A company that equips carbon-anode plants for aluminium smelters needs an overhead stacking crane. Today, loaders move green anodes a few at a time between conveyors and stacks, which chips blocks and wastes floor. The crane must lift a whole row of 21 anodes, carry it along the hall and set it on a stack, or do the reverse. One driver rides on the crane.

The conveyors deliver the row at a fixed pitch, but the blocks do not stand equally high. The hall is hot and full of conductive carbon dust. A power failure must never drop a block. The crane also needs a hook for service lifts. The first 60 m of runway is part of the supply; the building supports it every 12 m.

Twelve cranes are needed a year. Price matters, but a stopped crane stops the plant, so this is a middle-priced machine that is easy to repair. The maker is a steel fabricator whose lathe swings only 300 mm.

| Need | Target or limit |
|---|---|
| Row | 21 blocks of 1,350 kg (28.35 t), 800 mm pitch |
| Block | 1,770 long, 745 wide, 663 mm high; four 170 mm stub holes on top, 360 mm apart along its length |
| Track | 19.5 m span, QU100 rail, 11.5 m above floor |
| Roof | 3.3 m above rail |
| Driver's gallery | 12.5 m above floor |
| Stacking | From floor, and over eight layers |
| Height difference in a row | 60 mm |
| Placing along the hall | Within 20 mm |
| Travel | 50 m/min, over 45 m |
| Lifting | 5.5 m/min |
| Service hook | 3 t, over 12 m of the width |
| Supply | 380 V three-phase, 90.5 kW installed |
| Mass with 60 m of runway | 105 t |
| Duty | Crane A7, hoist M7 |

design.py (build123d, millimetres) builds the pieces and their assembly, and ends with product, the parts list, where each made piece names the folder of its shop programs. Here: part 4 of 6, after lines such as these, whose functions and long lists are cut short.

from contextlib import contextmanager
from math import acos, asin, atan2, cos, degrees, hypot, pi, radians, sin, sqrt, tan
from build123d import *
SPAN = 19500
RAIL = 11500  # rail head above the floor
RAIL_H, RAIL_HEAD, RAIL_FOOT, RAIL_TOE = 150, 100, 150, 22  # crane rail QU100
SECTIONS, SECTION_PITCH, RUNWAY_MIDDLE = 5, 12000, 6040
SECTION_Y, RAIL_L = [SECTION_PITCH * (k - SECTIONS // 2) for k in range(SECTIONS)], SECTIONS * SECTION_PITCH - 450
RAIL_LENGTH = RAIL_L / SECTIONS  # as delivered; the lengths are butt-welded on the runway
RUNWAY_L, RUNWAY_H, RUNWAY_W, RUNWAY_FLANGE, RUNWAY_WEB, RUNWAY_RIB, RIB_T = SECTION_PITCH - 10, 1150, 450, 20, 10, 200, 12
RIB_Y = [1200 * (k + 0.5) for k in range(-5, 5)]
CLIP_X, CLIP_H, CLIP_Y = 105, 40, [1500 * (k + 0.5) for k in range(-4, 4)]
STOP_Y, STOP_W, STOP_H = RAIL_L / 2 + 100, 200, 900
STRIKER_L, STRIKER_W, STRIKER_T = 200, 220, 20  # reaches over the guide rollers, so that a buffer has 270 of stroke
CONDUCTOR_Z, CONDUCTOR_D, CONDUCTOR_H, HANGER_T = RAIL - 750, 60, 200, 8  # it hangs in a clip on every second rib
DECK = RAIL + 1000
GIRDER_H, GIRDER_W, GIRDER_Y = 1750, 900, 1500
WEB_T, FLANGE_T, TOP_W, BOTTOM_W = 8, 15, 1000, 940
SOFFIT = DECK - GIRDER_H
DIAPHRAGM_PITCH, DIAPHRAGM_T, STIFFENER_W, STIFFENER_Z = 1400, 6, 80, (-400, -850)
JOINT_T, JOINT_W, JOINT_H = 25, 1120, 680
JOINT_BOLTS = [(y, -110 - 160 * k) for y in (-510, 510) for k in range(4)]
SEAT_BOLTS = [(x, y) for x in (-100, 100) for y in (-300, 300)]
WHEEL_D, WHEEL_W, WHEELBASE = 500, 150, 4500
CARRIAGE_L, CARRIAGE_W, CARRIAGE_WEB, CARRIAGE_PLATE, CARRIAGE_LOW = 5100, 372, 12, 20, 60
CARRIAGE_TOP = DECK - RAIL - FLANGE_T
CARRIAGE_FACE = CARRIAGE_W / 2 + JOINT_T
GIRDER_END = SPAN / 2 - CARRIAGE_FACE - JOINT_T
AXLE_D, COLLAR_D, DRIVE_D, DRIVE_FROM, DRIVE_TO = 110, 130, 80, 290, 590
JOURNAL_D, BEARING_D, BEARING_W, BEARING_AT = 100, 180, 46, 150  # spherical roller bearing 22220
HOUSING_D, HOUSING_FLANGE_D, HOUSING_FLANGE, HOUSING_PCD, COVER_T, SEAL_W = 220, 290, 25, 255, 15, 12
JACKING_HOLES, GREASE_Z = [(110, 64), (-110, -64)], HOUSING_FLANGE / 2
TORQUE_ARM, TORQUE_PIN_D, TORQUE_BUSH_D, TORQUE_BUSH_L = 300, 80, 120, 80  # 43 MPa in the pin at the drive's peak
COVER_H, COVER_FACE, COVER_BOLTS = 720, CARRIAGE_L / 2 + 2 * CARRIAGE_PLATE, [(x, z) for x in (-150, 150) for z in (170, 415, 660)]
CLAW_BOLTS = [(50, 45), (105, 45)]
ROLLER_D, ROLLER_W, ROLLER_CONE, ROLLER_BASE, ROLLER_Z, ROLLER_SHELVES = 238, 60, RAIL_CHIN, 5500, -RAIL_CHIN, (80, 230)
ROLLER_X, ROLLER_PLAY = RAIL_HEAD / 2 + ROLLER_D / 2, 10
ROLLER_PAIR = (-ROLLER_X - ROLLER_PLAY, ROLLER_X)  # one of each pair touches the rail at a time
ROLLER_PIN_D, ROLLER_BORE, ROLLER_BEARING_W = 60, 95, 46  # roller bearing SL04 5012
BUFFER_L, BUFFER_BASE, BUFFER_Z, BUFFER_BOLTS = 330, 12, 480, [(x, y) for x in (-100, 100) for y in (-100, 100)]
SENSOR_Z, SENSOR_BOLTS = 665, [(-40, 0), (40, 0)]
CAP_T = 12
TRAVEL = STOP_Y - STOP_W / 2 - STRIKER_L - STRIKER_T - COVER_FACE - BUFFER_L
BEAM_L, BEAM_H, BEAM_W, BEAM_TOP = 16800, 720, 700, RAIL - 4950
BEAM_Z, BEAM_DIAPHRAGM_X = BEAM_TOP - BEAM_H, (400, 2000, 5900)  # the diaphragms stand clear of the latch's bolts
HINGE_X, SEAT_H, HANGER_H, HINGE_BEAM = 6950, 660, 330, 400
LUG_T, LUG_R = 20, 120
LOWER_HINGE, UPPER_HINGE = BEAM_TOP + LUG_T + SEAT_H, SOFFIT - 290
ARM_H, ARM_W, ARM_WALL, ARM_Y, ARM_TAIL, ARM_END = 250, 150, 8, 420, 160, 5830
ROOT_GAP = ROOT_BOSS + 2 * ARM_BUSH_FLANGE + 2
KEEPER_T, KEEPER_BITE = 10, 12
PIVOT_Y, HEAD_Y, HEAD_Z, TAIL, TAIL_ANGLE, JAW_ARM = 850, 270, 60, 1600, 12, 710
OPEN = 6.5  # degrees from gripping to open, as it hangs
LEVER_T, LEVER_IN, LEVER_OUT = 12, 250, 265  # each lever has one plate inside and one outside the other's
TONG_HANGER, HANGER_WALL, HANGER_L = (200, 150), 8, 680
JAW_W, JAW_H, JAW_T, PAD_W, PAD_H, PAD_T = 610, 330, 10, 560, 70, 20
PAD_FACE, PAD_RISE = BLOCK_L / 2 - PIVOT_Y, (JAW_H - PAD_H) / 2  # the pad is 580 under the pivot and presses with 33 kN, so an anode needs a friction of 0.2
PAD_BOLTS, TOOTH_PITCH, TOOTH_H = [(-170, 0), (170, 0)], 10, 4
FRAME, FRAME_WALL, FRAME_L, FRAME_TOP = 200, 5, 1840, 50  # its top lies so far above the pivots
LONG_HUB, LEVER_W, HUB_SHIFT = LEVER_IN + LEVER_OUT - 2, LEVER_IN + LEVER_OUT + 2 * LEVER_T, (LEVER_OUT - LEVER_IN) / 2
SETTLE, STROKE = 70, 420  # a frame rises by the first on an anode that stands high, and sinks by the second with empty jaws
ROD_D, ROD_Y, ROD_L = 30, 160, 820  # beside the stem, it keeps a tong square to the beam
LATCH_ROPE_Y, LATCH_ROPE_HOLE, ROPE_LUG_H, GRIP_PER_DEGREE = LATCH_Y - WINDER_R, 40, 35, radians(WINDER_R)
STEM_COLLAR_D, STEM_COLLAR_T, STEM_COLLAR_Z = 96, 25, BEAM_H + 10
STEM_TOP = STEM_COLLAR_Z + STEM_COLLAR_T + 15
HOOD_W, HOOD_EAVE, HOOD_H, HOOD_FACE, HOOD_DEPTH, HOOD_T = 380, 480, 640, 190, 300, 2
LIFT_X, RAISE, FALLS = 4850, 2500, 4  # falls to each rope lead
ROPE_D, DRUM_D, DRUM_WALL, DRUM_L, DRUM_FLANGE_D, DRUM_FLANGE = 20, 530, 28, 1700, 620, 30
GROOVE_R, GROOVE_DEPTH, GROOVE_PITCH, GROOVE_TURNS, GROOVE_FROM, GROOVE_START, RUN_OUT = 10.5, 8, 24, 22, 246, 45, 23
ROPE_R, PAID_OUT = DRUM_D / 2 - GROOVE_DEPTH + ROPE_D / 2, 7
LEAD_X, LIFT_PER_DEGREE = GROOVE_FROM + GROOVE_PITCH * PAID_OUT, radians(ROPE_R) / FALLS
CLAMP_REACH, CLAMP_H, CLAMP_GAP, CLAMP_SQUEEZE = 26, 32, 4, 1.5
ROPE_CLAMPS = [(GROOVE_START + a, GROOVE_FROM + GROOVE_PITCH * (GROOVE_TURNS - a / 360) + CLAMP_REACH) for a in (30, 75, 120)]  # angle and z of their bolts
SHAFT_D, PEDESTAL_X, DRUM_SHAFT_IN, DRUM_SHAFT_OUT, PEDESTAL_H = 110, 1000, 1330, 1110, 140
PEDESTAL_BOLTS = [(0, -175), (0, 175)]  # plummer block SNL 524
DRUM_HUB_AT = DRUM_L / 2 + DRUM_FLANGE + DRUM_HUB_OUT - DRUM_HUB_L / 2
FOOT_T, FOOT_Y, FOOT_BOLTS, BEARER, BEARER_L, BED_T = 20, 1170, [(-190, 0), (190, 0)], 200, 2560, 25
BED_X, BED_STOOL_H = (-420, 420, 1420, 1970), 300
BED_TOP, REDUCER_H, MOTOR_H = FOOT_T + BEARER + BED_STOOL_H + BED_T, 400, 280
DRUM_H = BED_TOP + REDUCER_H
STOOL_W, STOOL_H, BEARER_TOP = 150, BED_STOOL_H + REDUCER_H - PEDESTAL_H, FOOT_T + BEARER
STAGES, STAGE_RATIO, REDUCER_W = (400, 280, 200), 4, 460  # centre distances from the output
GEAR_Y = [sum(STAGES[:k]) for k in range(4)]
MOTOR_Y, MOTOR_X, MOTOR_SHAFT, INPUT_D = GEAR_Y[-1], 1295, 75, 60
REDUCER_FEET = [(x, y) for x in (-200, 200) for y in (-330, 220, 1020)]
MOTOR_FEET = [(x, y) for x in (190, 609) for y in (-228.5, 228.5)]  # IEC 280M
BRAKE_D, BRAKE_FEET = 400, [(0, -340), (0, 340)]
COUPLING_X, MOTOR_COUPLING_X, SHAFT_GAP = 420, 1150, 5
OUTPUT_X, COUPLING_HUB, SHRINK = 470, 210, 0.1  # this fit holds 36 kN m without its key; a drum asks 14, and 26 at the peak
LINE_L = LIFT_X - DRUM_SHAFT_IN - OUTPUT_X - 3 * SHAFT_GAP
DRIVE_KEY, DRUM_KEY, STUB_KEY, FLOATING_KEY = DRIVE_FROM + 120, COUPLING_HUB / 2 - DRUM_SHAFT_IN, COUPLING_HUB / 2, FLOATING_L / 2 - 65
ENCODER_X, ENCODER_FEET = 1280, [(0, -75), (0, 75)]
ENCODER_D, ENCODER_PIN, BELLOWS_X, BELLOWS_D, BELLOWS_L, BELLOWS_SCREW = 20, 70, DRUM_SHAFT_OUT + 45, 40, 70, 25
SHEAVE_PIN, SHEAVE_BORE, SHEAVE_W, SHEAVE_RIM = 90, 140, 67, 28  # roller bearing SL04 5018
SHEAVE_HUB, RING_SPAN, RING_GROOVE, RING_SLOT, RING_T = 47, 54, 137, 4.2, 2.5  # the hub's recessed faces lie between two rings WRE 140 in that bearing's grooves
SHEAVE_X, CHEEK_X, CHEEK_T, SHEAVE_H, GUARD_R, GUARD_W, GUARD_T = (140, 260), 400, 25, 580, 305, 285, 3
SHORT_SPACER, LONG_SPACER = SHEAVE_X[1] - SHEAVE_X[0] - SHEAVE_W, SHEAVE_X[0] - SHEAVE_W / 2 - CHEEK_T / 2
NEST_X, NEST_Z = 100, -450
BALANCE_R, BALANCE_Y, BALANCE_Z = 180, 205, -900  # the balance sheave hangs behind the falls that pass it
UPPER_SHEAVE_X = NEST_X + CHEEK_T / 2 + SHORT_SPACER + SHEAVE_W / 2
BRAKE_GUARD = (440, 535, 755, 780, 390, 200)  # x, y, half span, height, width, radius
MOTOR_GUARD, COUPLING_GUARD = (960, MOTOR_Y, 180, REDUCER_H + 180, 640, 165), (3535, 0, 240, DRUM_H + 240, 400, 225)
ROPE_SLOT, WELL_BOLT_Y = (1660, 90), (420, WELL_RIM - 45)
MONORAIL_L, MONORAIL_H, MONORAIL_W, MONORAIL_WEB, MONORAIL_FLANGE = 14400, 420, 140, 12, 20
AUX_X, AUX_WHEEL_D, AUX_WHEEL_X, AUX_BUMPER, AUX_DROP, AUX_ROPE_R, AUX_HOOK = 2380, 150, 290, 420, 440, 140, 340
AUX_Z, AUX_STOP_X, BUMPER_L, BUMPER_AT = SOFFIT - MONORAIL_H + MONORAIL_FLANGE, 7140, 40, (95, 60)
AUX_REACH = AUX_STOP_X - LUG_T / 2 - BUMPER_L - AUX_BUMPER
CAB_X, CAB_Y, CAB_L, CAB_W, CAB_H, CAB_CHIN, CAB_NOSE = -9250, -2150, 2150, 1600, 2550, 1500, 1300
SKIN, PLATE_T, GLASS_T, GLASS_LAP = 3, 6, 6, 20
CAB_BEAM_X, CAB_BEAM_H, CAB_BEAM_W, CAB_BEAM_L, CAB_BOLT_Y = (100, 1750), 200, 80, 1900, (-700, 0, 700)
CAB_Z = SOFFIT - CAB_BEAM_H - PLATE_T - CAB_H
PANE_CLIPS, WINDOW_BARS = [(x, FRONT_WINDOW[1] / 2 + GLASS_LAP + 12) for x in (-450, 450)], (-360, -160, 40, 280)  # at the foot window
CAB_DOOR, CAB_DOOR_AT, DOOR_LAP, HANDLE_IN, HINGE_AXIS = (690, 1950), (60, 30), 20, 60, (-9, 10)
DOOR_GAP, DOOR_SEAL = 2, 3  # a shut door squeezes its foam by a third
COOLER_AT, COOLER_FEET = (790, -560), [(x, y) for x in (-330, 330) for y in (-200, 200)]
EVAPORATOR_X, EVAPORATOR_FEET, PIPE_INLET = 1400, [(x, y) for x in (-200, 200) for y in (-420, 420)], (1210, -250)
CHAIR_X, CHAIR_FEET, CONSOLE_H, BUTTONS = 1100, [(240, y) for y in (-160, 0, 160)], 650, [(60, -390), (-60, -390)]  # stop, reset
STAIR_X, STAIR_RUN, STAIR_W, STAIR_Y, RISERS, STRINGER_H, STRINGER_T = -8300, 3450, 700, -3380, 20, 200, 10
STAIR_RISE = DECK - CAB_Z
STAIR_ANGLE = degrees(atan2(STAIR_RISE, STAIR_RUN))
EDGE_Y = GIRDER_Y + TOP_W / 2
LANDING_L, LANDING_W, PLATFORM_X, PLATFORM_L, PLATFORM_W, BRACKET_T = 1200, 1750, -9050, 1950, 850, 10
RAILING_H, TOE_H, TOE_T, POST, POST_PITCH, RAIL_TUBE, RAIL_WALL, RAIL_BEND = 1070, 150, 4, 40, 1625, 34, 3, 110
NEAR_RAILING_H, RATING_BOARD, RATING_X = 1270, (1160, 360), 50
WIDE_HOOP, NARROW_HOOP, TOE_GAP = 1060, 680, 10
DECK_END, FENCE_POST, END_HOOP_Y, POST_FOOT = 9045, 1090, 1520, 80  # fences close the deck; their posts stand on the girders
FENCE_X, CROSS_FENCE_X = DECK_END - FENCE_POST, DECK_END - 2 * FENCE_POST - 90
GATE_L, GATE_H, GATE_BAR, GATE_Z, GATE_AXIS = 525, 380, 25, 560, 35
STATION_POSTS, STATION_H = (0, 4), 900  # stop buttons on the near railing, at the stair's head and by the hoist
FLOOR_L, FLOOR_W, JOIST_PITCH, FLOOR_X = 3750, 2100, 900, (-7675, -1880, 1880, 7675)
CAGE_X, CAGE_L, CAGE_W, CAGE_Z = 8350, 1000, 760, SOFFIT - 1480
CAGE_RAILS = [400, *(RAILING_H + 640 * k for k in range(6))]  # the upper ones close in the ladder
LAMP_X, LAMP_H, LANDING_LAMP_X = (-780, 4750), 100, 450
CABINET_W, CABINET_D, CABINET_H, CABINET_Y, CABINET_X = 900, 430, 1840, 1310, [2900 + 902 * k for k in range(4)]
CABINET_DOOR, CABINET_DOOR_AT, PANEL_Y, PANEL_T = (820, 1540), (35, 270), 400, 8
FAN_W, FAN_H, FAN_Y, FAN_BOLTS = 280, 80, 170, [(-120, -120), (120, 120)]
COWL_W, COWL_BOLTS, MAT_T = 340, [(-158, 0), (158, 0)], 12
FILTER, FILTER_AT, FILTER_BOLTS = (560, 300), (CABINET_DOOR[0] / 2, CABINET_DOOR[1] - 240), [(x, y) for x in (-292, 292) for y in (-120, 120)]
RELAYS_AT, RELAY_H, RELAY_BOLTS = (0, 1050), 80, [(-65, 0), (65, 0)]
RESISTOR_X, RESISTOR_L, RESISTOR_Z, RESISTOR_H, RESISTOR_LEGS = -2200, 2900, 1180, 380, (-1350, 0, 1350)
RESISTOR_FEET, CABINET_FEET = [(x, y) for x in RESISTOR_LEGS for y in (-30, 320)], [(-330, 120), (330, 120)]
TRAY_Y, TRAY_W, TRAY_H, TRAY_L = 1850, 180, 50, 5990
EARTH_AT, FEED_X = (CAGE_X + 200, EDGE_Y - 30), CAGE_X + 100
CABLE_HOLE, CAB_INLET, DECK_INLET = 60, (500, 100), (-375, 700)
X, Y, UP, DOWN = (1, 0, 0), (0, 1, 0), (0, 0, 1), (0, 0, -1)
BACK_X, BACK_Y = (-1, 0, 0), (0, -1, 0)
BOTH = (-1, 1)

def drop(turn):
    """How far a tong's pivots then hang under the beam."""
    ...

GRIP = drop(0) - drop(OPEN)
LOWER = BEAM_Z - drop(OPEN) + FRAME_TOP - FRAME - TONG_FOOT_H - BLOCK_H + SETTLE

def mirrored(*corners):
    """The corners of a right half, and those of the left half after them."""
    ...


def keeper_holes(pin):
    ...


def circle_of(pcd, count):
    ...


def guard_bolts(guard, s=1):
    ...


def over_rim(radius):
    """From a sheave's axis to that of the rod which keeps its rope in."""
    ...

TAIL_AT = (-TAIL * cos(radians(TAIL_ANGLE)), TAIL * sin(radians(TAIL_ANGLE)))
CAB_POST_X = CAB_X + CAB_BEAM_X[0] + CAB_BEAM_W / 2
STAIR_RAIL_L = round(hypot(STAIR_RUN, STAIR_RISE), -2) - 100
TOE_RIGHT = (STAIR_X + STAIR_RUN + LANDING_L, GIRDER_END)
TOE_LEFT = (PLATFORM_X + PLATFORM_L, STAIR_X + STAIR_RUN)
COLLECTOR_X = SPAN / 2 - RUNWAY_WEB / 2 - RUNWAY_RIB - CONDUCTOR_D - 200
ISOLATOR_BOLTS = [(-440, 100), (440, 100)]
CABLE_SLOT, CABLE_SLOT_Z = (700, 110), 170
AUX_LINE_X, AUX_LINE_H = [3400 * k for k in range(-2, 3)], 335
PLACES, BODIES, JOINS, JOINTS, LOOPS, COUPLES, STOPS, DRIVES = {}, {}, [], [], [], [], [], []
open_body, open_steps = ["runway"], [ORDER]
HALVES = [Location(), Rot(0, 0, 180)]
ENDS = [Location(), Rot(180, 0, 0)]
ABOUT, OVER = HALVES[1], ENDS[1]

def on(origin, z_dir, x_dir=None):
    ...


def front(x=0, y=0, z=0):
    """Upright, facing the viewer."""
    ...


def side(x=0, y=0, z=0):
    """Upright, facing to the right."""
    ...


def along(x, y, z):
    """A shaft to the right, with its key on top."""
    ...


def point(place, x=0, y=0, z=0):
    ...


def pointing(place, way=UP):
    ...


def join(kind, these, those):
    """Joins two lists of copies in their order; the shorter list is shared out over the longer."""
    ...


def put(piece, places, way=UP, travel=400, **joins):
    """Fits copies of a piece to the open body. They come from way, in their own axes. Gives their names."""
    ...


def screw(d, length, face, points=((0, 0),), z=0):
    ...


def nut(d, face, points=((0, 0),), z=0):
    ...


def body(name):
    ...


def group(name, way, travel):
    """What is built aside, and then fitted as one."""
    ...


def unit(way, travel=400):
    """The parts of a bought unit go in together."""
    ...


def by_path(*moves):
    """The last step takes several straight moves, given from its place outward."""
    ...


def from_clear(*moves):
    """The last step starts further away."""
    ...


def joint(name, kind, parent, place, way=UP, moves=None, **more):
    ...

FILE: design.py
def cap_end(face):
    put("End cap", face, travel=50)
    screw(20, 45, face, z=CAP_T)


def keep_pin(d, face):
    put("Keeper", face * Pos(0, keeper_holes(d)[0][1]), BACK_Y, 40)
    screw(12, 25, face, keeper_holes(d), KEEPER_T)


def build_runway():
    """Gives the top flanges at its four ends."""
    ends = []
    for s in BOTH:
        line, tops, ribs = Pos(s * SPAN / 2, RUNWAY_MIDDLE, RAIL - RAIL_H), [], []
        sections = [line * Pos(0, y) * HALVES[s > 0] for y in SECTION_Y]
        for at in sections:
            bottom = put("Runway flange", at * Pos(0, 0, -RUNWAY_H))
            web = put("Runway web", at * side(z=-RUNWAY_H / 2), Y, weld=bottom)
            ribs += put("Runway rib", [at * front(RUNWAY_WEB / 2, -s * y, -RUNWAY_H / 2) for y in RIB_Y], X, weld=web)
            tops += put("Runway top", at * Pos(0, 0, -RUNWAY_FLANGE), weld=web)
        rails = [put("Crane rail", line * Pos(0, RAIL_LENGTH * (k - SECTIONS // 2)))[0] for k in range(SECTIONS)]
        join("weld", rails[1:], rails[:-1])
        put("Rail clip", [at * half * Pos(CLIP_X, y) for at in sections for half in HALVES for y in CLIP_Y], travel=200, weld=tops)
        ends += [tops[0], tops[-1]]
    at = Pos(SPAN / 2 - RUNWAY_WEB / 2 - RUNWAY_RIB, RUNWAY_MIDDLE, CONDUCTOR_Z)
    clips = put("Conductor clip", [at * front(0, a + b - RIB_T / 2) for a in SECTION_Y for b in RIB_Y][::2], travel=100, weld=ribs[::2])
    join("clamp", clips, put("Conductor line", at, BACK_X))
    return ends


def rail_at(place):
    """The length of rail that a wheel or roller stands on."""
    x, y, _ = point(place)
    return f"Crane rail-{SECTIONS * (x > 0) + int((y - RUNWAY_MIDDLE + RAIL_L / 2) // RAIL_LENGTH) + 1}"


def close_runway(tops):
    feet = [Pos(s * SPAN / 2, RUNWAY_MIDDLE, RAIL) * half * Pos(0, STOP_Y) for s in BOTH for half in HALVES[::-1]]
    posts = put("Runway stop", [foot * Pos(0, 0, -RAIL_H) for foot in feet], weld=tops)
    faces = [foot * front(0, -STOP_W / 2, BUFFER_Z) for foot in feet]
    stops = put("Striker plate", [face * Pos(0, 0, STRIKER_L) for face in faces], weld=put("Striker arm", faces, weld=posts))
    joint("travel", "slide", "runway", Pos(-SPAN / 2, 0, RAIL), Y, "bridge", range=[RUNWAY_MIDDLE + s * TRAVEL for s in BOTH])
    STOPS.extend({"joint": "travel", "at": RUNWAY_MIDDLE + s * TRAVEL, "between": [stop, buffer]} for s, stop, buffer in zip(BOTH, stops, ("Buffer-2", "Buffer-1")))


def fit_wheel(axle, name, driven, torque_pin):
    """The axle's z points into the bay."""
    inward = pointing(axle)
    with body(name):
        wheel = put("Wheel", axle, BACK_X, 600)
        with group("axle", inward, 600):
            shaft = put("Drive axle" if driven else "Idle axle", axle)
            put("Key 28x16", axle, X, 50, press=shaft)
            if driven:
                put("Key 22x14", axle * Pos(0, 0, DRIVE_KEY), X, 50, press=shaft)
        join("press", wheel, shaft)
        put("Axle spacer", axle * OVER * Pos(0, 0, WHEEL_W / 2), travel=200)
    for end in ENDS:
        face, outward = axle * end * Pos(0, 0, CARRIAGE_FACE), pointing(axle * end)
        with group("bearing housing", outward, 500):
            housing = put("Bearing housing", face)
            put("Housing seal", axle * end * Pos(0, 0, BEARING_AT - 8 - SEAL_W), DOWN, 30, press=housing)
            put("Grease nipple", face * on((0, HOUSING_FLANGE_D / 2, GREASE_Z), Y, X), travel=20)
        with unit(outward, 500):
            put("Wheel bearing outer", axle * end * Pos(0, 0, BEARING_AT))
            with body(name):
                put("Wheel bearing inner", axle * end * Pos(0, 0, BEARING_AT), press=shaft)
        if driven and outward == inward:
            cover = put("Open cover", face * Pos(0, 0, HOUSING_FLANGE), travel=450)
            put("Cover seal", face * Pos(0, 0, HOUSING_FLANGE + COVER_T - SEAL_W), press=cover)
        else:
            put("Blind cover", face * Pos(0, 0, HOUSING_FLANGE), travel=100)
        screw(16, 60, face, circle_of(HOUSING_PCD, 6), HOUSING_FLANGE + COVER_T)
    joint(name, "hinge", "bridge", Pos(axle.position), BACK_X)
    COUPLES.append({"follows": name, "drive": "travel", "between": [*wheel, rail_at(axle)], "friction": True})
    if driven:
        with unit(inward):
            case = put("Travel gearmotor", axle)
            put("Torque bush", axle * Pos(TORQUE_ARM, 0, DRIVE_FROM + 10), press=torque_pin)
            with body(name):
                output = put("Travel output", axle)
        with body(name):
            cap_end(axle * Pos(0, 0, DRIVE_TO))
        DRIVES.append({"joint": name, "by": case + output, "rated": 2600, "peak": 4200, "speed": 230, "brake": True})


def fit_roller(at, name):
    """at lies on the pin's axis, level with the rail's top."""
    pin = at * Pos(0, 0, ROLLER_Z)
    put("Shelf spacer", at, BACK_Y, 200)
    with group("guide roller", DOWN, 350):
        with body(name):
            roller = put("Guide roller", pin)
        with unit(DOWN, 80):
            put("Roller bearing inner", pin)
            with body(name):
                put("Roller bearing outer", pin, press=roller)
        put("Roller pin", pin, DOWN, 350)
        put("Roller spacer", pin * Pos(0, 0, ROLLER_BEARING_W), travel=300)
    cap_end(at * Pos(0, 0, ROLLER_SHELVES[1] + JOINT_T))
    joint(name, "hinge", "bridge", pin * Pos(0, 0, ROLLER_BEARING_W / 2))
    return roller


def build_carriage(s, hand):
    at = Pos(s * SPAN / 2, 0, RAIL) * HALVES[s < 0]
    axles = {end: at * on((0, s * e * WHEELBASE / 2, WHEEL_D / 2), BACK_X, UP) for e, end in zip(BOTH, ("near", "far"))}
    faces, guided = [at * half * front(0, -COVER_FACE) for half in HALVES], s < 0  # the rollers on the left rail guide the whole bridge
    with group("end carriage", UP, 1500):
        top = put("Carriage top", at * Pos(0, 0, CARRIAGE_TOP - CARRIAGE_PLATE))
        put("Carriage diaphragm", [at * front(0, a * GIRDER_Y + b * 400) for a in BOTH for b in BOTH], BACK_Y, weld=top)
        webs = put("Carriage inner web", at * side((CARRIAGE_WEB - CARRIAGE_W) / 2), DOWN, weld=top)
        webs += put("Carriage web", at * side((CARRIAGE_W - CARRIAGE_WEB) / 2), weld=top)
        put("Carriage bottom", at * Pos(0, 0, CARRIAGE_LOW - FLANGE_T), DOWN, weld=webs)
        for half in HALVES:
            put("Carriage end", at * half * front(0, -CARRIAGE_L / 2), weld=webs)
        put("Bearing doubler", [axle * end * Pos(0, 0, CARRIAGE_W / 2) for end in ENDS for axle in axles.values()], weld=webs)
        put("Joint pad", [at * ABOUT * side(CARRIAGE_W / 2, e * GIRDER_Y, DECK - RAIL) for e in BOTH], weld=webs[:1])
        torque_pin = put("Torque pin", axles["far"] * Pos(TORQUE_ARM, 0), travel=500, weld=webs)
        for end, axle in axles.items():
            fit_wheel(axle, f"{hand} {end} wheel", end == "far", torque_pin)
        for k, (half, face, sensor) in enumerate(zip(HALVES, faces, ("Distance laser" if guided else None, "Travel limit"))):
            rollers = at * half * Pos(0, -ROLLER_BASE / 2)
            if guided:
                with group("roller cover", pointing(face), 400):
                    cover = put("End cover", face * Pos(0, 0, -CARRIAGE_PLATE))
                    put("Roller shelf", [rollers * ABOUT * Pos(0, 0, z) for z in ROLLER_SHELVES], Y, weld=cover)
            else:
                put("End cover", face * Pos(0, 0, -CARRIAGE_PLATE))
            screw(20, 45, face, COVER_BOLTS)
            for n, x in enumerate(ROLLER_PAIR if guided else ()):
                name = f"guide roller {2 * k + n + 1}"
                roller = fit_roller(rollers * Pos(-x, 0), name)
                if x == ROLLER_X:
                    COUPLES.append({"follows": name, "drive": "travel", "between": [*roller, rail_at(rollers)], "friction": True})
            put("Buffer", face * Pos(0, BUFFER_Z))
            screw(16, 30, face * Pos(0, BUFFER_Z), BUFFER_BOLTS, BUFFER_BASE)
            if sensor:
                fit_sensor(sensor, face * Pos(0, SENSOR_Z))
    for face in faces:
        put("Rail claw", [face * Pos(0, 0, CARRIAGE_PLATE / 2) * Rot(0, turn, 0) for turn in (0, 180)], X, 300)
        screw(16, 40, face, mirrored(*CLAW_BOLTS), CARRIAGE_PLATE)


def fit_sensor(piece, face):
    put(piece, face)
    screw(8, 20, face, SENSOR_BOLTS, 8)


def build_girder(s):
    """Welded upside down on its top flange. Gives its top, its inner web, its outer web and its bottom."""
    at, webs = Pos(0, s * GIRDER_Y, DECK), []
    with group("girder", UP, 2500):
        top = put("Far girder top" if s > 0 else "Girder top", at * Pos(0, 0, -FLANGE_T))
        diaphragms = put("Girder diaphragm", [at * side(k * DIAPHRAGM_PITCH) for k in range(-5, 6)], BACK_Y)
        put("Taper diaphragm", [at * side(e * 6 * DIAPHRAGM_PITCH) for e in BOTH], BACK_Y, weld=top)
        for half in HALVES[::s]:
            with group("girder web", pointing(half, BACK_Y), 400):
                webs.append(put("Girder web", at * half * front(0, (WEB_T - GIRDER_W) / 2)))
                put("Web stiffener", [at * half * Pos(0, WEB_T - GIRDER_W / 2, z) for z in STIFFENER_Z], Y, weld=webs[-1])
            join("weld", webs[-1], top)
        join("weld", diaphragms, webs[0])
        bottom = put("Girder bottom", at * front(), BACK_Y, 1200, weld=webs[0] + webs[1])
        for half in HALVES:
            put("Joint plate", at * half * side(GIRDER_END), travel=500, weld=webs[0] + webs[1])
    for half in HALVES:
        screw(24, 60, at * half * side(-GIRDER_END), JOINT_BOLTS)
        screw(20, 35, at * half * Pos(SPAN / 2, 0), SEAT_BOLTS)
    return top, *webs, bottom


SEAT_Y = [a * ARM_Y + b * (ROOT_GAP + LUG_T) / 2 for a in BOTH for b in BOTH]
UPPER_SEATS = [half * Pos(-HINGE_X, 0, UPPER_HINGE) * Rot(0, 180, 0) for half in HALVES]
LOWER_SEATS = [half * Pos(-HINGE_X, 0, LOWER_HINGE) for half in HALVES]


def build_deck(tops, inner_webs):
    for seat in UPPER_SEATS:
        pads = put("Hinge pad", [Pos(seat.position) * half * front(0, GIRDER_Y - GIRDER_W / 2, HANGER_H + HINGE_BEAM / 2) for half in HALVES[::-1]], weld=inner_webs)
        with group("hinge beam", DOWN, 800):
            beam = put("Hinge beam", seat * front(z=-HANGER_H - HINGE_BEAM / 2))
            put("Upper seat", [seat * front(0, y) for y in SEAT_Y], Y, weld=beam)
        join("weld", beam, pads)
    fit_sensor("Final limit", Pos(HINGE_X, 0, UPPER_HINGE + HANGER_H) * OVER)
    for x in FLOOR_X:
        with group("deck plate", UP, 400):
            plate = put("Deck plate", Pos(x, 0, DECK))
            put("Deck joist", [front(x + k * JOIST_PITCH, 0, DECK - 40) for k in range(-2, 3)], BACK_Y, weld=plate)
        join("weld", plate, tops)
    put("Round grommet", Pos(FLOOR_X[-1], 0, DECK + TOE_T) * Pos(*DECK_INLET), travel=50, glue=plate)


def fit_sheave(piece, at, name, way):
    parent = open_body[-1]
    with group("sheave", way, 800):
        with body(name):
            wheel = put(piece, at)
        with unit(pointing(at), 100):
            put("Sheave bearing inner", at)
            with body(name):
                ring = put("Sheave bearing outer", at, press=wheel)
        with body(name):
            put("Sheave circlip", [at * end * Pos(0, 0, RING_SPAN / 2 - RING_T) for end in ENDS], travel=20, clamp=ring)
    joint(name, "hinge", parent, at)


def put_feet(x):
    return put("Bed foot", [Pos(x, s * FOOT_Y, DECK) for s in BOTH])


def put_bearer(piece, x):
    return put(piece, front(x, 0, DECK + FOOT_T + BEARER / 2), Y, weld=put_feet(x))


def bolt_feet(*places):
    screw(12, 35, Pos(0, 0, DECK), [(at + x, s * FOOT_Y) for at in places for s in BOTH for x, _ in FOOT_BOLTS], FOOT_T)


def build_sheave_nest(x, hand):
    axle, pin = side(x, 0, DECK + NEST_Z), front(x, BALANCE_Y, DECK + BALANCE_Z)
    with group("sheave nest", UP, 1500):
        feet = put_feet(x)
        webs = [put("Nest web", side(x + s * NEST_X, 0, DECK), Y, 900, weld=feet)[0] for s in BOTH]
        hangers = [put("Balance hanger", Pos(pin.position) * half * front(0, -SHEAVE_W / 2), BACK_Y, weld=webs)[0] for half in HALVES]
        put("Long keeper rod", axle * Pos(0, over_rim(ROPE_R)), weld=webs)
        put("Short keeper rod", pin * Pos(0, over_rim(BALANCE_R)), weld=hangers)
        fit_sheave("Balance sheave", pin, f"{hand} balance sheave", DOWN)
        put("Load pin", pin, travel=150)
        cap_end(pin * OVER * Pos(0, 0, SHEAVE_W / 2 + LUG_T))
        put("Nest axle", axle)
        for k, end in enumerate(ENDS):
            put("Short spacer", axle * end * Pos(0, 0, NEST_X + (CHEEK_T + SHORT_SPACER) / 2))
            fit_sheave("Rope sheave", side(*point(axle * end, z=UPPER_SHEAVE_X)), f"{hand} upper sheave {k + 1}", pointing(axle * end))
            cap_end(axle * end * Pos(0, 0, UPPER_SHEAVE_X + SHEAVE_W / 2))
    bolt_feet(x)

def fit_drum_end(axis, shaft):
    """A flange on its hub; z points away from the barrel."""
    with group("drum end", pointing(axis), 600):
        hub = put("Drum hub", axis * Pos(0, 0, DRUM_HUB_AT))
        flange = put("Drum flange", axis * Pos(0, 0, DRUM_L / 2), travel=100, weld=hub)
    join("press", hub, shaft)
    return flange


def build_drum(s, half):
    """The drum with its two pedestals and their bearers."""
    x, z = s * LIFT_X, DECK + DRUM_H
    axis, seats = half * along(LIFT_X, 0, z), [half * Pos(LIFT_X + e * PEDESTAL_X, 0, z - PEDESTAL_H) for e in BOTH]
    wound, stools = side(x, 0, z) * Rot(0, 0, 180 - GROOVE_START), []
    with group("drum", pointing(axis), 250):
        with body("drums"):
            shaft = put("Drum shaft", axis)
            put("Key 28x16", [axis * Pos(0, 0, e * DRUM_HUB_AT) for e in BOTH], X, 50, press=shaft)
            inner_flange = fit_drum_end(axis * OVER, shaft)
            shell = put("Drum shell", wound, (0, 0, s), 2100, weld=inner_flange)
            join("weld", fit_drum_end(axis, shaft), shell)
            for face in (wound * Rot(0, 0, a) * on((DRUM_D / 2, 0, e * out), X, (0, 0, e)) for e in BOTH for a, out in ROPE_CLAMPS):
                put("Rope clamp", face, travel=80)
                screw(20, 60, face, z=CLAMP_H)
        for e, seat in zip(BOTH, seats):
            with unit(pointing(seat, (e, 0, 0))):
                put("Drum pedestal", seat)
                with body("drums"):
                    put("Pedestal ring", axis * Pos(0, 0, e * PEDESTAL_X), press=shaft)
            with group("drum bearer", DOWN, 400):
                bearer = put_bearer("Drum bearer", seat.position.X)
                stools += put("Pedestal stool", seat * Pos(0, 0, -BED_T - STOOL_H), weld=bearer)
                pad = put("Pedestal pad", seat * Pos(0, 0, -BED_T), weld=stools[-1:])
                if s > 0 and e > 0:
                    put("Encoder shelf", Pos(x + ENCODER_X, 0, z - PEDESTAL_H - BRACKET_T), weld=pad)
            screw(24, 70, seat, PEDESTAL_BOLTS, 45)
        put("Rope keeper", front(x, 0, DECK), travel=1500, weld=stools)
        with body("drums"):
            put("Key 28x16", axis * Pos(0, 0, DRUM_KEY), X, 50, press=shaft)
    bolt_feet(x - PEDESTAL_X, x + PEDESTAL_X)


def fit_guard(piece, guard, sides, z, nuts=False):
    put(piece, [side(s * guard[0], guard[1], z) for s in sides], Y, 1000)
    bolts = [bolt for s in sides for bolt in guard_bolts(guard, s)]
    screw(12, 20, Pos(0, 0, z), bolts, HOOD_T)
    if nuts:
        nut(12, Pos(0, 0, z) * OVER, bolts, TOE_T)


def cover_well(x):
    """Two floor plates close the deck under a drum."""
    top = Pos(x, 0, DECK + BEARER_TOP)
    put("Well plate", [top * half for half in HALVES], Y, 1200)
    screw(12, 20, top, [(a * PEDESTAL_X, b * y) for a in BOTH for b in BOTH for y in WELL_BOLT_Y], PLATE_T)


def fit_encoder(axis):
    shelf, middle = Pos(axis.position) * Pos(ENCODER_X, 0, -PEDESTAL_H), axis * Pos(0, 0, BELLOWS_X)
    with body("drums"):
        put("Encoder pin", axis * Pos(0, 0, DRUM_SHAFT_OUT), press=["Drum shaft-1"])
        put("Encoder coupling", middle)
    with unit(X):
        put("Drum encoder", shelf)
        with body("drums"):
            put("Drum encoder shaft", axis * Pos(0, 0, ENCODER_X))
    screw(8, 16, shelf, ENCODER_FEET, 8)
    with body("drums"):
        put("Set screw", [middle * side(BELLOWS_D / 2, 0, s * BELLOWS_SCREW) for s in BOTH], travel=20)


def build_hoist():
    z = DECK + DRUM_H
    seat = Pos(0, MOTOR_Y, z - MOTOR_H)
    with group("hoist bed", UP, 800):
        stools = []
        for x in BED_X:
            stools += put("Motor stool" if x > MOTOR_X else "Reducer stool", front(x, 0, DECK + BEARER_TOP + BED_STOOL_H / 2), Y, weld=put_bearer("Bed bearer", x))
        plate = put("Bed plate", Pos(0, 0, DECK + BED_TOP - BED_T), weld=stools)
        risers = (-COUPLING_X, COUPLING_X, *(MOTOR_X + x for x, _ in MOTOR_FEET[::2]))
        put("Bed riser", [Pos(x, MOTOR_Y, DECK + BED_TOP) for x in risers], weld=plate)
    bolt_feet(*BED_X)
    shafts, gears = ["drums", "third shaft", "second shaft", "motor shaft"], []
    with unit(UP, 1000):
        put("Reducer sump", Pos(0, 0, z))
        put("Reducer lid", Pos(0, 0, z))
        for name, piece, y in zip(shafts, ("Reducer output", "Reducer third shaft", "Reducer second shaft", "Reducer input"), GEAR_Y):
            with body(name):
                gears += put(piece, along(0, y, z))
            joint(name, "hinge", "bridge", along(0, y, z))
    COUPLES.extend({"follows": shafts[k + 1], "drive": shafts[k], "ratio": -STAGE_RATIO, "between": [gears[k + 1], gears[k]], "unit": True} for k in range(3))
    screw(24, 50, Pos(0, 0, DECK + BED_TOP), REDUCER_FEET, 25)
    for s in BOTH:
        with body("motor shaft"):
            put("Brake wheel", along(s * COUPLING_X, MOTOR_Y, z), (0, 0, s), 200, press=gears[3:])
        put("Shoe brake", seat * Pos(s * COUPLING_X, 0) * ABOUT, (-s, 0, 0), 250)
        screw(20, 60, seat * Pos(s * COUPLING_X, 0), BRAKE_FEET, 30)
    with body("motor shaft"):
        middle = along((COUPLING_X + MOTOR_COUPLING_X) / 2, MOTOR_Y, z)
        with group("floating shaft", X, 200):
            floating = put("Floating shaft", middle)
            put("Key 18x11", [middle * Pos(0, 0, s * FLOATING_KEY) for s in BOTH], X, 50, press=floating)
        join("press", floating, ["Brake wheel-2"])
        coupling = put("Motor coupling", along(MOTOR_COUPLING_X, MOTOR_Y, z), travel=200, press=floating)
    with unit(X, 900):
        motor = put("Hoist motor", seat * Pos(MOTOR_X, 0))
        put("Motor encoder", along(MOTOR_X + 1050, MOTOR_Y, z))
        with body("motor shaft"):
            motor += put("Hoist rotor", along(MOTOR_X, MOTOR_Y, z), press=coupling)
    screw(20, 60, seat * Pos(MOTOR_X, 0), MOTOR_FEET, 30)
    for s, half, hand in ((1, HALVES[0], "right"), (-1, HALVES[1], "left")):
        build_sheave_nest(s * LIFT_X, hand)
        middle = half * along(OUTPUT_X + SHAFT_GAP + LINE_L / 2, 0, z)
        with body("drums"):
            coupling = put("Gear coupling", half * along(OUTPUT_X, 0, z), travel=250, press=gears[:1])
            with group("line shaft", pointing(middle), 250):
                pipe = put("Line tube", middle)
                stubs = put("Line stub", [middle * end * Pos(0, 0, LINE_L / 2) for end in ENDS], weld=pipe)
                put("Key 28x16", [middle * end * Pos(0, 0, LINE_L / 2 - STUB_KEY) for end in ENDS], X, 50, press=stubs)
            join("press", coupling, stubs[1:])
            coupling = put("Gear coupling", middle * Pos(0, 0, LINE_L / 2 + SHAFT_GAP), travel=250, press=stubs[:1])
        build_drum(s, half)
        join("press", coupling, [f"Drum shaft-{1 + (s < 0)}"])
        cover_well(s * LIFT_X)
    fit_encoder(along(LIFT_X, 0, z))
    fit_guard("Brake guard", BRAKE_GUARD, BOTH, DECK + BED_TOP)
    fit_guard("Motor guard", MOTOR_GUARD, [1], DECK + BED_TOP)
    fit_guard("Coupling guard", COUPLING_GUARD, BOTH, DECK + TOE_T, nuts=True)
    joint("hoist", "cord", "bridge", Pos(LIFT_X + LEAD_X, -ROPE_R, z), DOWN, "beam", range=[-RAISE, LOWER])
    COUPLES.append({"follows": "hoist", "drive": "drums", "ratio": LIFT_PER_DEGREE, "drum": "Drum shell-1"})
    DRIVES.append({"joint": "drums", "by": motor, "rated": 32500, "peak": 52000, "speed": 92, "brake": True})


def build_auxiliary_hoist(soffit):
    rail = Pos(0, GIRDER_Y, AUX_Z)
    at, line = rail * Pos(AUX_X, 0), rail * ABOUT * front(0, -MONORAIL_WEB / 2, AUX_LINE_H)
    web = put("Monorail web", rail * front(), BACK_Y, weld=soffit)
    flange = put("Monorail flange", rail * Pos(0, 0, -MONORAIL_FLANGE), DOWN, weld=web)
    put("Trolley line", line, travel=600)
    screw(8, 20, line, [(x, 0) for x in AUX_LINE_X], 8)
    joint("trolley", "slide", "bridge", at, X, range=[s * AUX_REACH - AUX_X for s in BOTH])
    with unit(X, MONORAIL_L / 2 - AUX_X + 800):
        with body("trolley"):
            case = put("Auxiliary hoist", at)
        for k, place in enumerate(at * Pos(s * AUX_WHEEL_X, 0, AUX_WHEEL_D / 2) * half * front() for s in BOTH for half in HALVES):
            name = f"trolley wheel {k + 1}"
            with body(name):
                wheel = put("Trolley wheel", place)
            joint(name, "hinge", "trolley", Pos(point(place, z=95)), Y)
            COUPLES.append({"follows": name, "drive": "trolley", "between": wheel + flange, "friction": True})
        with body("auxiliary drum"):
            drum = put("Auxiliary drum", at * side(z=-AUX_DROP))
    for s in BOTH:
        put("Monorail stop", [rail * Pos(s * AUX_STOP_X, 0) * half * side() for half in HALVES], X, weld=web)
        stop = put("Trolley bumper", [rail * HALVES[s > 0] * side(LUG_T / 2 - AUX_STOP_X, *place) for place in mirrored(BUMPER_AT)], travel=40)
        STOPS.append({"joint": "trolley", "at": s * AUX_REACH - AUX_X, "between": case + stop[:1]})
    with body("hook"):
        put("Hook block", at * Pos(0, 0, -AUX_DROP - AUX_HOOK), DOWN)
    joint("auxiliary drum", "hinge", "trolley", at * side(z=-AUX_DROP))
    joint("hook", "cord", "trolley", at * Pos(0, 0, AUX_ROPE_R - AUX_DROP), DOWN, range=[0, 9000])
    COUPLES.append({"follows": "hook", "drive": "auxiliary drum", "ratio": radians(AUX_ROPE_R) / 2, "drum": drum[0]})
    DRIVES.append({"joint": "trolley", "by": case + wheel, "rated": 1000, "peak": 2000, "speed": 333, "brake": True})
    DRIVES.append({"joint": "auxiliary drum", "by": case + drum, "rated": 2150, "peak": 3400, "speed": 109, "brake": True})


def fit_door(piece, corner, size, wall, name, swing=120, earth=None, louvre=False):
    """An overlay door; corner lies on the wall, with y along the hinged edge and z outward."""
    hinges = [corner * Pos(0, share * size[1]) for share in (0.15, 0.85)]
    lock = corner * Pos(size[0] - HANDLE_IN, 0.6 * size[1], DOOR_GAP + 0.1 + SKIN)
    put(piece + " seal", corner, travel=50, glue=wall)
    with group("door", pointing(corner), 100):
        with body(name):
            leaf = put(piece, corner * Pos(0, 0, DOOR_GAP))
            if earth:
                put("Earth stud", earth, travel=50, weld=leaf)
            if louvre:
                inlet = corner * Pos(*FILTER_AT, DOOR_GAP + SKIN) * ABOUT
                with unit(pointing(corner), 100):
                    put("Inlet louvre", inlet)
                    put("Inlet mat", inlet)
                screw(6, 12, inlet * OVER, FILTER_BOLTS, SKIN)
        for hinge in hinges:
            with unit(pointing(corner), 100):
                put("Hinge post", hinge, weld=wall)
                with body(name):
                    put("Hinge leaf", hinge, weld=leaf)
        with body(name + " handle"):
            put("Door handle", lock, travel=50)
            cam = put("Door cam", lock, DOWN, 30)
            screw(6, 12, lock * OVER, z=11.2)
    by_path([30 * v for v in pointing(corner, BACK_X)], [0, -150, 0], [0, 0, CAB_H])
    joint(name, "hinge", "bridge", hinges[0] * Pos(HINGE_AXIS[0], 0, HINGE_AXIS[1]), BACK_Y, range=[0, swing], after={name + " handle": 90}, holds_by=cam + wall)
    joint(name + " handle", "hinge", name, lock, holds_by="hand")


def put_feet_under(at, half_span, floors):
    return put("Post foot", [at * Pos(s * half_span, 0) for s in BOTH], weld=floors)


def fit_hoop(kind, x, y, z, angle, floor, kick_plate=True):
    at = Pos(x, y, z) * Rot(0, 0, angle) * front()
    hoop = put(f"{kind} hoop", at, Y, 200, weld=floor)
    put(f"{kind} knee rail", at * Pos(0, RAILING_H / 2, RAIL_TUBE / 2), travel=20, weld=hoop)
    if kick_plate:
        put("Wide kick plate" if kind == "Wide" else "Narrow kick plate", at * Pos(0, 0, RAIL_TUBE / 2), travel=20, weld=hoop)
    return hoop


def fit_fence_hoop(x, y, angle, girder):
    return fit_hoop("Narrow", x, y, DECK + PLATE_T, angle, put_feet_under(Pos(x, y, DECK) * Rot(0, 0, angle), NARROW_HOOP / 2, girder))


def build_cab(soffit):
    at = Pos(CAB_X, CAB_Y, CAB_Z)
    hangers = put("Cab hanger", [Pos(CAB_POST_X, s * 350 - GIRDER_Y, SOFFIT) for s in BOTH], DOWN, weld=soffit)
    for x, above in zip(CAB_BEAM_X, (hangers, soffit)):
        put("Cab beam", at * on((x, 0, CAB_H + PLATE_T + CAB_BEAM_H / 2), Y, UP), BACK_X, weld=above)
    with group("cab", DOWN, 1000):
        floor = put("Cab floor", at)
        put("Cab joist", [at * on((x, 0, -PLATE_T - 40), Y, X) for x in (60, 1150)], Y, weld=floor)
        walls = put("Cab door wall", at * front(0, (SKIN - CAB_W) / 2), Y, weld=floor) + put("Cab side wall", at * front(0, (CAB_W - SKIN) / 2), Y, weld=floor)
        put("Cab back", at * side(), DOWN, weld=walls)
        faces = [at * side(CAB_L, 0, (CAB_NOSE + CAB_H) / 2), at * on(((CAB_CHIN + CAB_L) / 2, 0, CAB_NOSE / 2), (CAB_NOSE, 0, CAB_CHIN - CAB_L), Y)]
        fronts = put("Cab front", faces[0], weld=walls) + put("Cab chin", faces[1], (0, CAB_L - CAB_CHIN, CAB_NOSE), weld=walls)
        put("Window bar", [faces[1] * side(0, y, -SKIN - POST / 2) for y in WINDOW_BARS], BACK_Y, weld=fronts[1:])
        put("Round grommet", [at * Pos(*hole, CAB_H + PLATE_T) for hole in (CAB_INLET, PIPE_INLET)], travel=50, glue=put("Cab roof", at * Pos(0, 0, CAB_H), weld=walls))
        put("Evaporator", at * Pos(EVAPORATOR_X, 0, CAB_H))
        by_path([0, 0, -300], [1500, 0, 0])
        screw(6, 16, at * Pos(EVAPORATOR_X, 0, CAB_H) * OVER, EVAPORATOR_FEET, 8)
        by_path([0, 0, -300], [1500, 0, 0])
        put("Cab plate", at * front(1020, -CAB_W / 2, 2150), weld=walls[:1])
        put("Control chair", at * Pos(CHAIR_X, 0))
        to_door = CAB_DOOR_AT[0] + CAB_DOOR[0] / 2 - CHAIR_X
        by_path([0, 0, 100], [to_door, 0, 0], [0, -1400, 0])
        screw(6, 16, at * Pos(CHAIR_X, 0), CHAIR_FEET, 8)
        by_path([0, 0, 1700], [1500, 0, 0])
        for piece, (x, y) in zip(("Stop button", "Reset button"), BUTTONS):
            put(piece, at * Pos(CHAIR_X + x, y, CONSOLE_H), travel=40)
        fit_door("Cab door", at * front(CAB_DOOR_AT[0], -CAB_W / 2, CAB_DOOR_AT[1]), CAB_DOOR, walls[:1], "cab door", 92)
        put("Front pane", faces, travel=100, glue=fronts)
        for half in HALVES:
            put("Pane clip", [faces[1] * half * Pos(*place) for place in PANE_CLIPS], travel=50)
            screw(6, 20, faces[1] * half, PANE_CLIPS, GLASS_T + 4)
            nut(6, faces[1] * half * Rot(0, 180, 0), PANE_CLIPS, SKIN)
        for s, wall in zip(BOTH, walls):
            put("Side pane", at * front(0, s * (CAB_W + GLASS_T) / 2), (0, 0, -s), 100, glue=[wall])
        roof = at * Pos(*COOLER_AT, CAB_H + PLATE_T)
        with unit(UP):
            put("Air conditioner", roof)
            put("Cooler grille", roof)
        screw(6, 16, roof, COOLER_FEET, 8)
    bolts = [(x + CAB_BEAM_W / 2 + 5, y) for x in CAB_BEAM_X for y in CAB_BOLT_Y]
    screw(20, 45, at * Pos(0, 0, CAB_H) * OVER, bolts)
    nut(20, at, bolts, CAB_H + PLATE_T + 8)
    return floor


def fit_railing(x, s, lengths, toe_board, post="Railing post", height=RAILING_H):
    y = s * (EDGE_Y - POST / 2)
    posts = put(post, [Pos(x + k * POST_PITCH, y, DECK) for k in range(3 * lengths + 1)], weld=toe_board)
    for k in range(lengths):
        start, ends = x + 3 * k * POST_PITCH, posts[3 * k : 3 * k + 4 : 3]
        put("Railing rail", side(start, y - s * POST, DECK + height - RAILING_H / 2), Y, 700, weld=ends)
        put("Railing rail", side(start, y, DECK + height - POST / 2), Y, weld=posts[3 * k + 1 : 3 * k + 3])
    return posts


def fit_fence(x, y, angle, floors, kick_plate=True):
    """On feet and with a kick plate, or else against a toe board."""
    at = Pos(x, y, DECK) * Rot(0, 0, angle)
    if kick_plate:
        floors, at = put_feet_under(at, FENCE_POST, floors), at * Pos(0, 0, PLATE_T)
    posts = put("Railing post", [at * Pos(s * FENCE_POST, 0) for s in BOTH], weld=floors)
    put("Fence rail", at * side(0, -POST, RAILING_H / 2), Y, 700, weld=posts)
    put("Fence rail", at * side(0, 0, RAILING_H - POST / 2), Y, weld=posts)
    if kick_plate:
        put("Fence kick plate", at * front(0, -POST / 2), travel=20, weld=posts)


def close_deck(tops):
    """The far railing, and fences at both ends. On the right they shut off the near girder's bare end, and leave a way along the far one to the cage."""
    near, far, y, end = tops[:1], tops[1:], EDGE_Y - POST / 2, CAGE_X - CAGE_L / 2 - POST - 5
    toe_board = put("Far toe board", front(0, EDGE_Y, DECK), Y, weld=far)
    posts = fit_railing(end - 9 * POST_PITCH, 1, 3, toe_board)
    fit_fence(-FENCE_X, y, 180, toe_board, kick_plate=False)
    fit_fence(-DECK_END, 0, -90, far + near)
    fit_fence(CROSS_FENCE_X, 0, 90, near + far)
    fit_fence(FENCE_X, FENCE_POST, 0, far)
    for a, b, floor in ((-1, -1, near), (-1, 1, far), (1, 1, far)):
        fit_fence_hoop(a * DECK_END, b * END_HOOP_Y, a * 90, floor)
    fit_fence_hoop(CROSS_FENCE_X + 60 - NARROW_HOOP / 2, -FENCE_POST - 110, 0, near)
    jamb = fit_fence_hoop(DECK_END - NARROW_HOOP / 2, y, 180, far)
    fit_gate("ladder gate", Pos(end, y - (RAIL_TUBE + GATE_BAR) / 2, DECK), posts[-1:], jamb)


def fit_gate(name, at, post, jamb):
    """Its leaf lies along x, from the post to the jamb, and opens towards -y."""
    axis = at * Pos(POST / 2 + GATE_AXIS, 0, GATE_Z)
    with unit(pointing(at, BACK_Y)):
        put("Gate hinge", axis, weld=post)
        with body(name):
            leaf = put("Gate leaf", axis)
    joint(name, "hinge", "bridge", axis, DOWN, range=[0, 90], holds_by="hand")
    STOPS.append({"joint": name, "at": 0, "between": leaf + jamb})


def fit_brackets(piece, s, places, web):
    faces = [Pos(x, 0, DECK) * HALVES[s > 0] * front(0, -GIRDER_Y - GIRDER_W / 2) for x in places]
    return put(piece, [face * on((0, 0, WEB_T), BACK_X, UP) for face in faces], X, weld=put("Bracket pad", faces, weld=web))


def fit_lamp(face):
    put("Floodlight", face)
    screw(12, 25, face, z=8)
    nut(12, face * OVER, z=TOE_T)


STATIONS = [on((TOE_RIGHT[0] + POST / 2 + k * POST_PITCH, POST + BRACKET_T - EDGE_Y, DECK + STATION_H), Y, BACK_X) for k in STATION_POSTS]


def build_access(tops, outer_webs, porch):
    near, head = tops[:1], STAIR_X + STAIR_RUN
    brackets = fit_brackets("Landing bracket", -1, (head + BRACKET_T / 2, head + LANDING_L - 60), outer_webs[:1])
    landing = put("Landing plate", Pos(head, -EDGE_Y, DECK), weld=brackets)
    under = fit_brackets("Platform bracket", -1, [PLATFORM_X + x for x in (60, PLATFORM_L / 2, PLATFORM_L - 60)], outer_webs[:1])
    platform = put("Platform plate", Pos(PLATFORM_X, -EDGE_Y, DECK), weld=under)
    put("Round grommet", Pos(CAB_X, CAB_Y, DECK) * Pos(*CAB_INLET), travel=50, glue=platform)
    foot = Pos(STAIR_X, STAIR_Y, CAB_Z)
    with group("stair", BACK_Y, 1000):
        stringers = put("Stair stringer", [foot * front(0, s * (STAIR_W + STRINGER_T) / 2) for s in BOTH])
        put("Stair tread", [foot * front(k * STAIR_RUN / RISERS + 8, 0, k * STAIR_RISE / RISERS - TOE_T / 2) for k in range(1, RISERS)], BACK_X, 200, weld=stringers * (RISERS // 2))
        for s, stringer in zip(BOTH, stringers):
            y = s * (STAIR_W / 2 + STRINGER_T)
            posts = put("Stair post", [foot * Pos(share * STAIR_RUN, y + s * POST / 2, share * STAIR_RISE) for share in (0.05, 0.35, 0.65, 0.95)], (0, s, 0), weld=[stringer])
            line = foot * on((0, y - s * 21, RAILING_H - 70), (STAIR_RUN, 0, STAIR_RISE), Y)
            rail = put("Stair rail", line, (-s, 0, 0), 100, weld=posts)
            put("Rail plug", [line * OVER, line * Pos(0, 0, STAIR_RAIL_L)], travel=40, press=rail)
            put("Stair knee rail", foot * front(0, y - s * WEB_T / 2, RAILING_H / 2) * Rot(0, 0, STAIR_ANGLE), (0, 0, s), 100, weld=posts)
    join("weld", stringers, porch)
    join("weld", stringers, brackets[:1])
    edge, inset = -EDGE_Y - LANDING_W, 30
    fit_hoop("Porch", CAB_X + 480, edge + inset, CAB_Z, 0, porch)
    fit_hoop("Porch", CAB_X + 15, edge + 400, CAB_Z, -90, porch)
    fit_hoop("Wide", head + LANDING_L / 2, edge + inset, DECK, 0, landing, kick_plate=False)
    fit_hoop("Wide", head + inset, STAIR_Y + (STAIR_W + WIDE_HOOP) / 2 + POST, DECK, -90, landing)
    for share in (0.27, 0.73):
        fit_hoop("Narrow", head + LANDING_L - inset, edge + share * LANDING_W, DECK, 90, landing)
    fit_hoop("Narrow", PLATFORM_X + 420, inset - EDGE_Y - PLATFORM_W, DECK, 0, platform)
    fit_hoop("Wide", PLATFORM_X + PLATFORM_L - 610, inset - EDGE_Y - PLATFORM_W, DECK, 0, platform)
    fit_hoop("Narrow", PLATFORM_X + PLATFORM_L - inset, -EDGE_Y - 390, DECK, 90, platform)
    entry = Pos(PLATFORM_X + 2 * inset, -EDGE_Y - 720, DECK) * Rot(0, 0, 90)  # the driver boards here from the hall's gallery
    post, jamb = put("Railing post", [entry, entry * Pos(GATE_L + POST, (POST + GATE_BAR) / 2)], weld=platform)
    fit_gate("boarding gate", entry, [post], [jamb])
    short = put("Short toe board", front(0, -EDGE_Y, DECK), weld=near)
    for share in (0.25, 0.75):
        fit_hoop("Wide", TOE_LEFT[0] + share * (TOE_LEFT[1] - TOE_LEFT[0]), RAIL_TUBE / 2 - EDGE_Y, DECK, 0, short, kick_plate=False)
    posts = fit_railing(TOE_RIGHT[0] + POST / 2, -1, 2, put("Toe board", front(0, -EDGE_Y, DECK), weld=near), "Tall post", NEAR_RAILING_H)
    fit_hoop("Narrow", TOE_RIGHT[0] + 6 * POST_PITCH + POST + RAIL_TUBE / 2, (NARROW_HOOP + POST) / 2 - EDGE_Y, DECK, 90, posts[-1:])
    close_deck(tops)
    for k, face in zip(STATION_POSTS, STATIONS):
        put("Station plate", face * Pos(0, 0, -BRACKET_T), travel=100, weld=[posts[k]])
        fit_sensor("Stop station", face)
    put("Landing toe board", front(head, edge, DECK), weld=landing)
    put("Rating board", front(RATING_X, -EDGE_Y, DECK + NEAR_RAILING_H - RATING_BOARD[1] / 2), weld=["Railing rail-2"])
    for x, y in [(head + LANDING_LAMP_X, edge), *((x, -EDGE_Y) for x in LAMP_X)]:
        fit_lamp(front(x, y - TOE_T, DECK + LAMP_H))


def build_cage(web):
    """Hangs behind the far girder, for work on the collector."""
    at = Pos(CAGE_X, EDGE_Y + POST + CAGE_W / 2, CAGE_Z)
    face = front(CAGE_X, EDGE_Y + POST / 2, CONDUCTOR_Z)
    brackets = fit_brackets("Platform bracket", 1, [CAGE_X + s * (CAGE_L + POST + BRACKET_T) / 2 for s in BOTH], web)
    with group("cage", Y, 1000):
        floor = put("Cage floor", at)
        posts = put("Cage post", [at * Pos(a * CAGE_L / 2, b * CAGE_W / 2) for a in BOTH for b in BOTH], weld=floor)
        put("Cage rung", [at * front(-CAGE_L / 2, 0, 300 * k) for k in range(1, 15)], BACK_X, 100, weld=posts[:1])
        put("Cage rung", [at * front(CAGE_L / 2, 0, z) for z in CAGE_RAILS], X, 100, weld=posts[2:3])
        for s, post, levels in zip(BOTH, posts, (CAGE_RAILS[:2], CAGE_RAILS)):
            put("Cage rail", [at * side(0, s * CAGE_W / 2, z) for z in levels], X, 100, weld=[post])
        put("Collector plate", face, weld=posts[::2])
    join("weld", posts, brackets)
    put("Isolator", face, DOWN, 300)
    screw(8, 16, face * Rot(0, 180, 0), ISOLATOR_BOLTS, 8)
    put("Collector", face * Pos(COLLECTOR_X - CAGE_X, 0), BACK_X, 100)
    screw(8, 16, face * Pos(COLLECTOR_X - CAGE_X, 0) * OVER, SENSOR_BOLTS, 8)


SWITCHGEAR = [  # by cabinet: piece, x, height, distance between its screws
    [("Hoist inverter", 0, 1150, 700)],
    [("Travel inverter", 0, 1150, 700), ("Travel breaker", 250, 1400, 200)],
    [("Controller", 0, 1400, 200), ("Power supply", -250, 1400, 200), *(("Small contactor", x, 700, 200) for x in (-250, 0, 250)), ("Safety relay", 250, 1400, 200)],
    [("Main breaker", 250, 1400, 200), ("Main contactor", 0, 1400, 200), ("Small contactor", -250, 700, 200), ("Service breaker", 250, 700, 200),
     ("Feeder breaker", -250, 1400, 200), ("Small contactor", 0, 700, 200)],
]


WALL_STUD, DOOR_STUD = on((CABINET_W / 2 - SKIN, 90, 1100), BACK_X, Y), on((330, -DOOR_GAP, 750), Y, X)


def build_switchgear(top):
    put("Earth lug", Pos(*EARTH_AT, DECK))
    screw(12, 20, Pos(*EARTH_AT, DECK), z=PLATE_T)
    put("Cable tray", [side(k * (TRAY_L + 10), TRAY_Y, DECK) for k in (-1, 0, 1)], Y, 300, weld=top)
    from_clear([0, -300, 0], [0, 0, 1200])
    for k, (x, devices) in enumerate(zip(CABINET_X, SWITCHGEAR)):
        at = Pos(x, CABINET_Y, DECK + PLATE_T)
        panel = at * front(0, PANEL_Y)
        with group("cabinet", UP, 2000):
            floor = put("Cabinet floor", at * Pos(0, 0, -PLATE_T))
            shell = put("Cabinet shell", at * Pos(0, 0, CABINET_H / 2), weld=floor)
            put("Mounting panel", panel, travel=500, weld=shell)
            put("Earth stud", at * WALL_STUD, travel=50, weld=shell)
            wall = put("Cabinet front", at * front(-CABINET_W / 2), weld=shell)
            with group("cabinet roof", UP, 400):
                roof = put("Cabinet roof", at * Pos(0, 0, CABINET_H))
                put("Cabinet fan", at * Pos(0, FAN_Y, CABINET_H), DOWN)
                screw(8, 16, at * Pos(0, FAN_Y, CABINET_H), FAN_BOLTS, SKIN)
                with unit(UP):
                    for piece in ("Roof cowl", "Cowl mat"):
                        put(piece, at * Pos(0, FAN_Y, CABINET_H + SKIN))
                screw(6, 12, at * Pos(0, FAN_Y, CABINET_H) * OVER, COWL_BOLTS)
            join("weld", roof, shell)
            put("Cable grommet", at * on((0, CABINET_D + SKIN / 2, CABLE_SLOT_Z), Y, X), travel=50, glue=shell)
            for piece, across, height, fixing in devices:
                put(piece, panel * Pos(across, height), travel=500)
                screw(8, 16, panel * Pos(across, height), [(0, s * fixing / 2) for s in BOTH], 8)
            if devices[0][0] == "Controller":
                put("Brake relays", panel * Pos(*RELAYS_AT), travel=500)
                screw(6, 12, panel * Pos(*RELAYS_AT), RELAY_BOLTS, 1)
        screw(12, 20, at, CABINET_FEET)
        by_path([0, 0, 400], [0, -600, 0], [0, 0, CABINET_H])
        corner = at * front(-CABINET_W / 2) * Pos(*CABINET_DOOR_AT) * Pos(*CABINET_DOOR) * ABOUT  # hinged on the right, away from the hoist motor
        fit_door("Cabinet door", corner, CABINET_DOOR, wall, f"cabinet door {k + 1}", earth=at * DOOR_STUD, louvre=True)
    put("Braking resistor", Pos(RESISTOR_X, CABINET_Y, DECK), travel=2000)
    screw(12, 20, Pos(RESISTOR_X, CABINET_Y, DECK), RESISTOR_FEET, PLATE_T)


def bush(hub, at, length):
    put("Tong bush", [at * end * Pos(0, 0, length / 2) for end in ENDS], travel=60, press=hub)


def fit_pin(piece, at, grip):
    pin = put(piece, at, travel=grip + 40)
    put("Circlip", [at * end * Pos(0, 0, grip / 2 + 0.4) for end in ENDS], travel=20, clamp=pin)


def under_sheaves(x, rise):
    """Where a sheave block stands over it, the last step comes in from the far side."""
    if abs(abs(x) - LIFT_X) < CHEEK_X:
        by_path([0, 0, rise], [-60 if x > 0 else 60, 0, 0], [0, BEAM_W, 0])


def pivots_of(x):
    return [Pos(x, 0, BEAM_Z - drop(OPEN)) * half * Pos(0, PIVOT_Y) * Rot(OPEN, 0, 0) for half in HALVES]

def build_tong(n, x, guide):
    """A frame on its stem, and two crossed levers whose tails hang in slings from the beam. It is built on the bench, and goes up as one."""
    top, frame_body, pivots, tails = Pos(x, 0, BEAM_Z), f"tong frame {n}", pivots_of(x), {}
    under = top * Pos(0, 0, FRAME_TOP - FRAME - drop(OPEN))
    COUPLES.append({"follows": f"grip {n}", "drive": "latch", "ratio": GRIP_PER_DEGREE, "cable": True})  # while its rope is taut
    with group("tong", DOWN, 1500):
        with body(frame_body):
            frame = put("Tong frame", under * front(z=FRAME / 2))
            hubs = put("Long hub", [pivot * side(HUB_SHIFT) for pivot in pivots], weld=frame)
            stem = put("Tong stem", top * Pos(0, 0, STEM_TOP), weld=frame)
            put("Guide rod", under * Pos(0, ROD_Y), weld=frame)
            put("Rope lug", under * side(0, -LATCH_ROPE_Y, FRAME + ROPE_LUG_H), Y, weld=frame)
            put("Tong foot", under, DOWN, 100, weld=frame)
            for hub, pivot in zip(hubs, pivots):
                bush([hub], pivot * side(HUB_SHIFT), LONG_HUB)
        for pivot, hand in zip(pivots, ("far", "near")):
            lever = f"{hand} lever {n}"
            with body(lever):
                with group("tong lever", DOWN, 1000):
                    face = pivot * on((0, PAD_FACE + PAD_T, -JAW_ARM), Y, X)
                    jaw = put("Jaw plate", face)
                    tails[lever] = put("Tong lever", [pivot * side(-LEVER_IN - LEVER_T / 2), pivot * side(LEVER_OUT + LEVER_T / 2)], Y, weld=jaw)
                    put("Jaw pad", face * Pos(0, -PAD_RISE) * OVER, travel=100)
                    screw(12, 25, face * Pos(0, -PAD_RISE), PAD_BOLTS, JAW_T)
                fit_pin("Long pin", side(*point(pivot, HUB_SHIFT)), LEVER_W)
            joint(lever, "hinge", frame_body, pivot, BACK_X)
            # The tail's weight keeps the slings taut. They turn the lever by a degree for every 42 to 55 mm
            COUPLES.append({"follows": lever, "drive": f"grip {n}", "ratio": OPEN / GRIP, "cable": True})
        for pivot, (lever, plates) in zip(pivots, tails.items()):
            with body(lever):
                put("Tail tube", pivot * side(HUB_SHIFT, *TAIL_AT), travel=600, weld=plates)
    for s in BOTH:
        fit_pin("Short pin", top * side(0, s * HEAD_Y, -HEAD_Z), TONG_HANGER[0])
    with body(frame_body):
        collar = put("Stem collar", top * Pos(0, 0, STEM_COLLAR_Z))
        under_sheaves(x, 45)
        put("Stem pin", top * HALVES[x < 0] * side(z=STEM_COLLAR_Z + STEM_COLLAR_T / 2), travel=110, press=collar + stem)
    joint(f"grip {n}", "slide", "beam", top, DOWN, frame_body, range=[-SETTLE, STROKE])
    STOPS.append({"joint": f"grip {n}", "at": -SETTLE, "between": [*frame, guide]})
    STOPS.append({"joint": f"grip {n}", "at": STROKE, "between": [*collar, guide]})
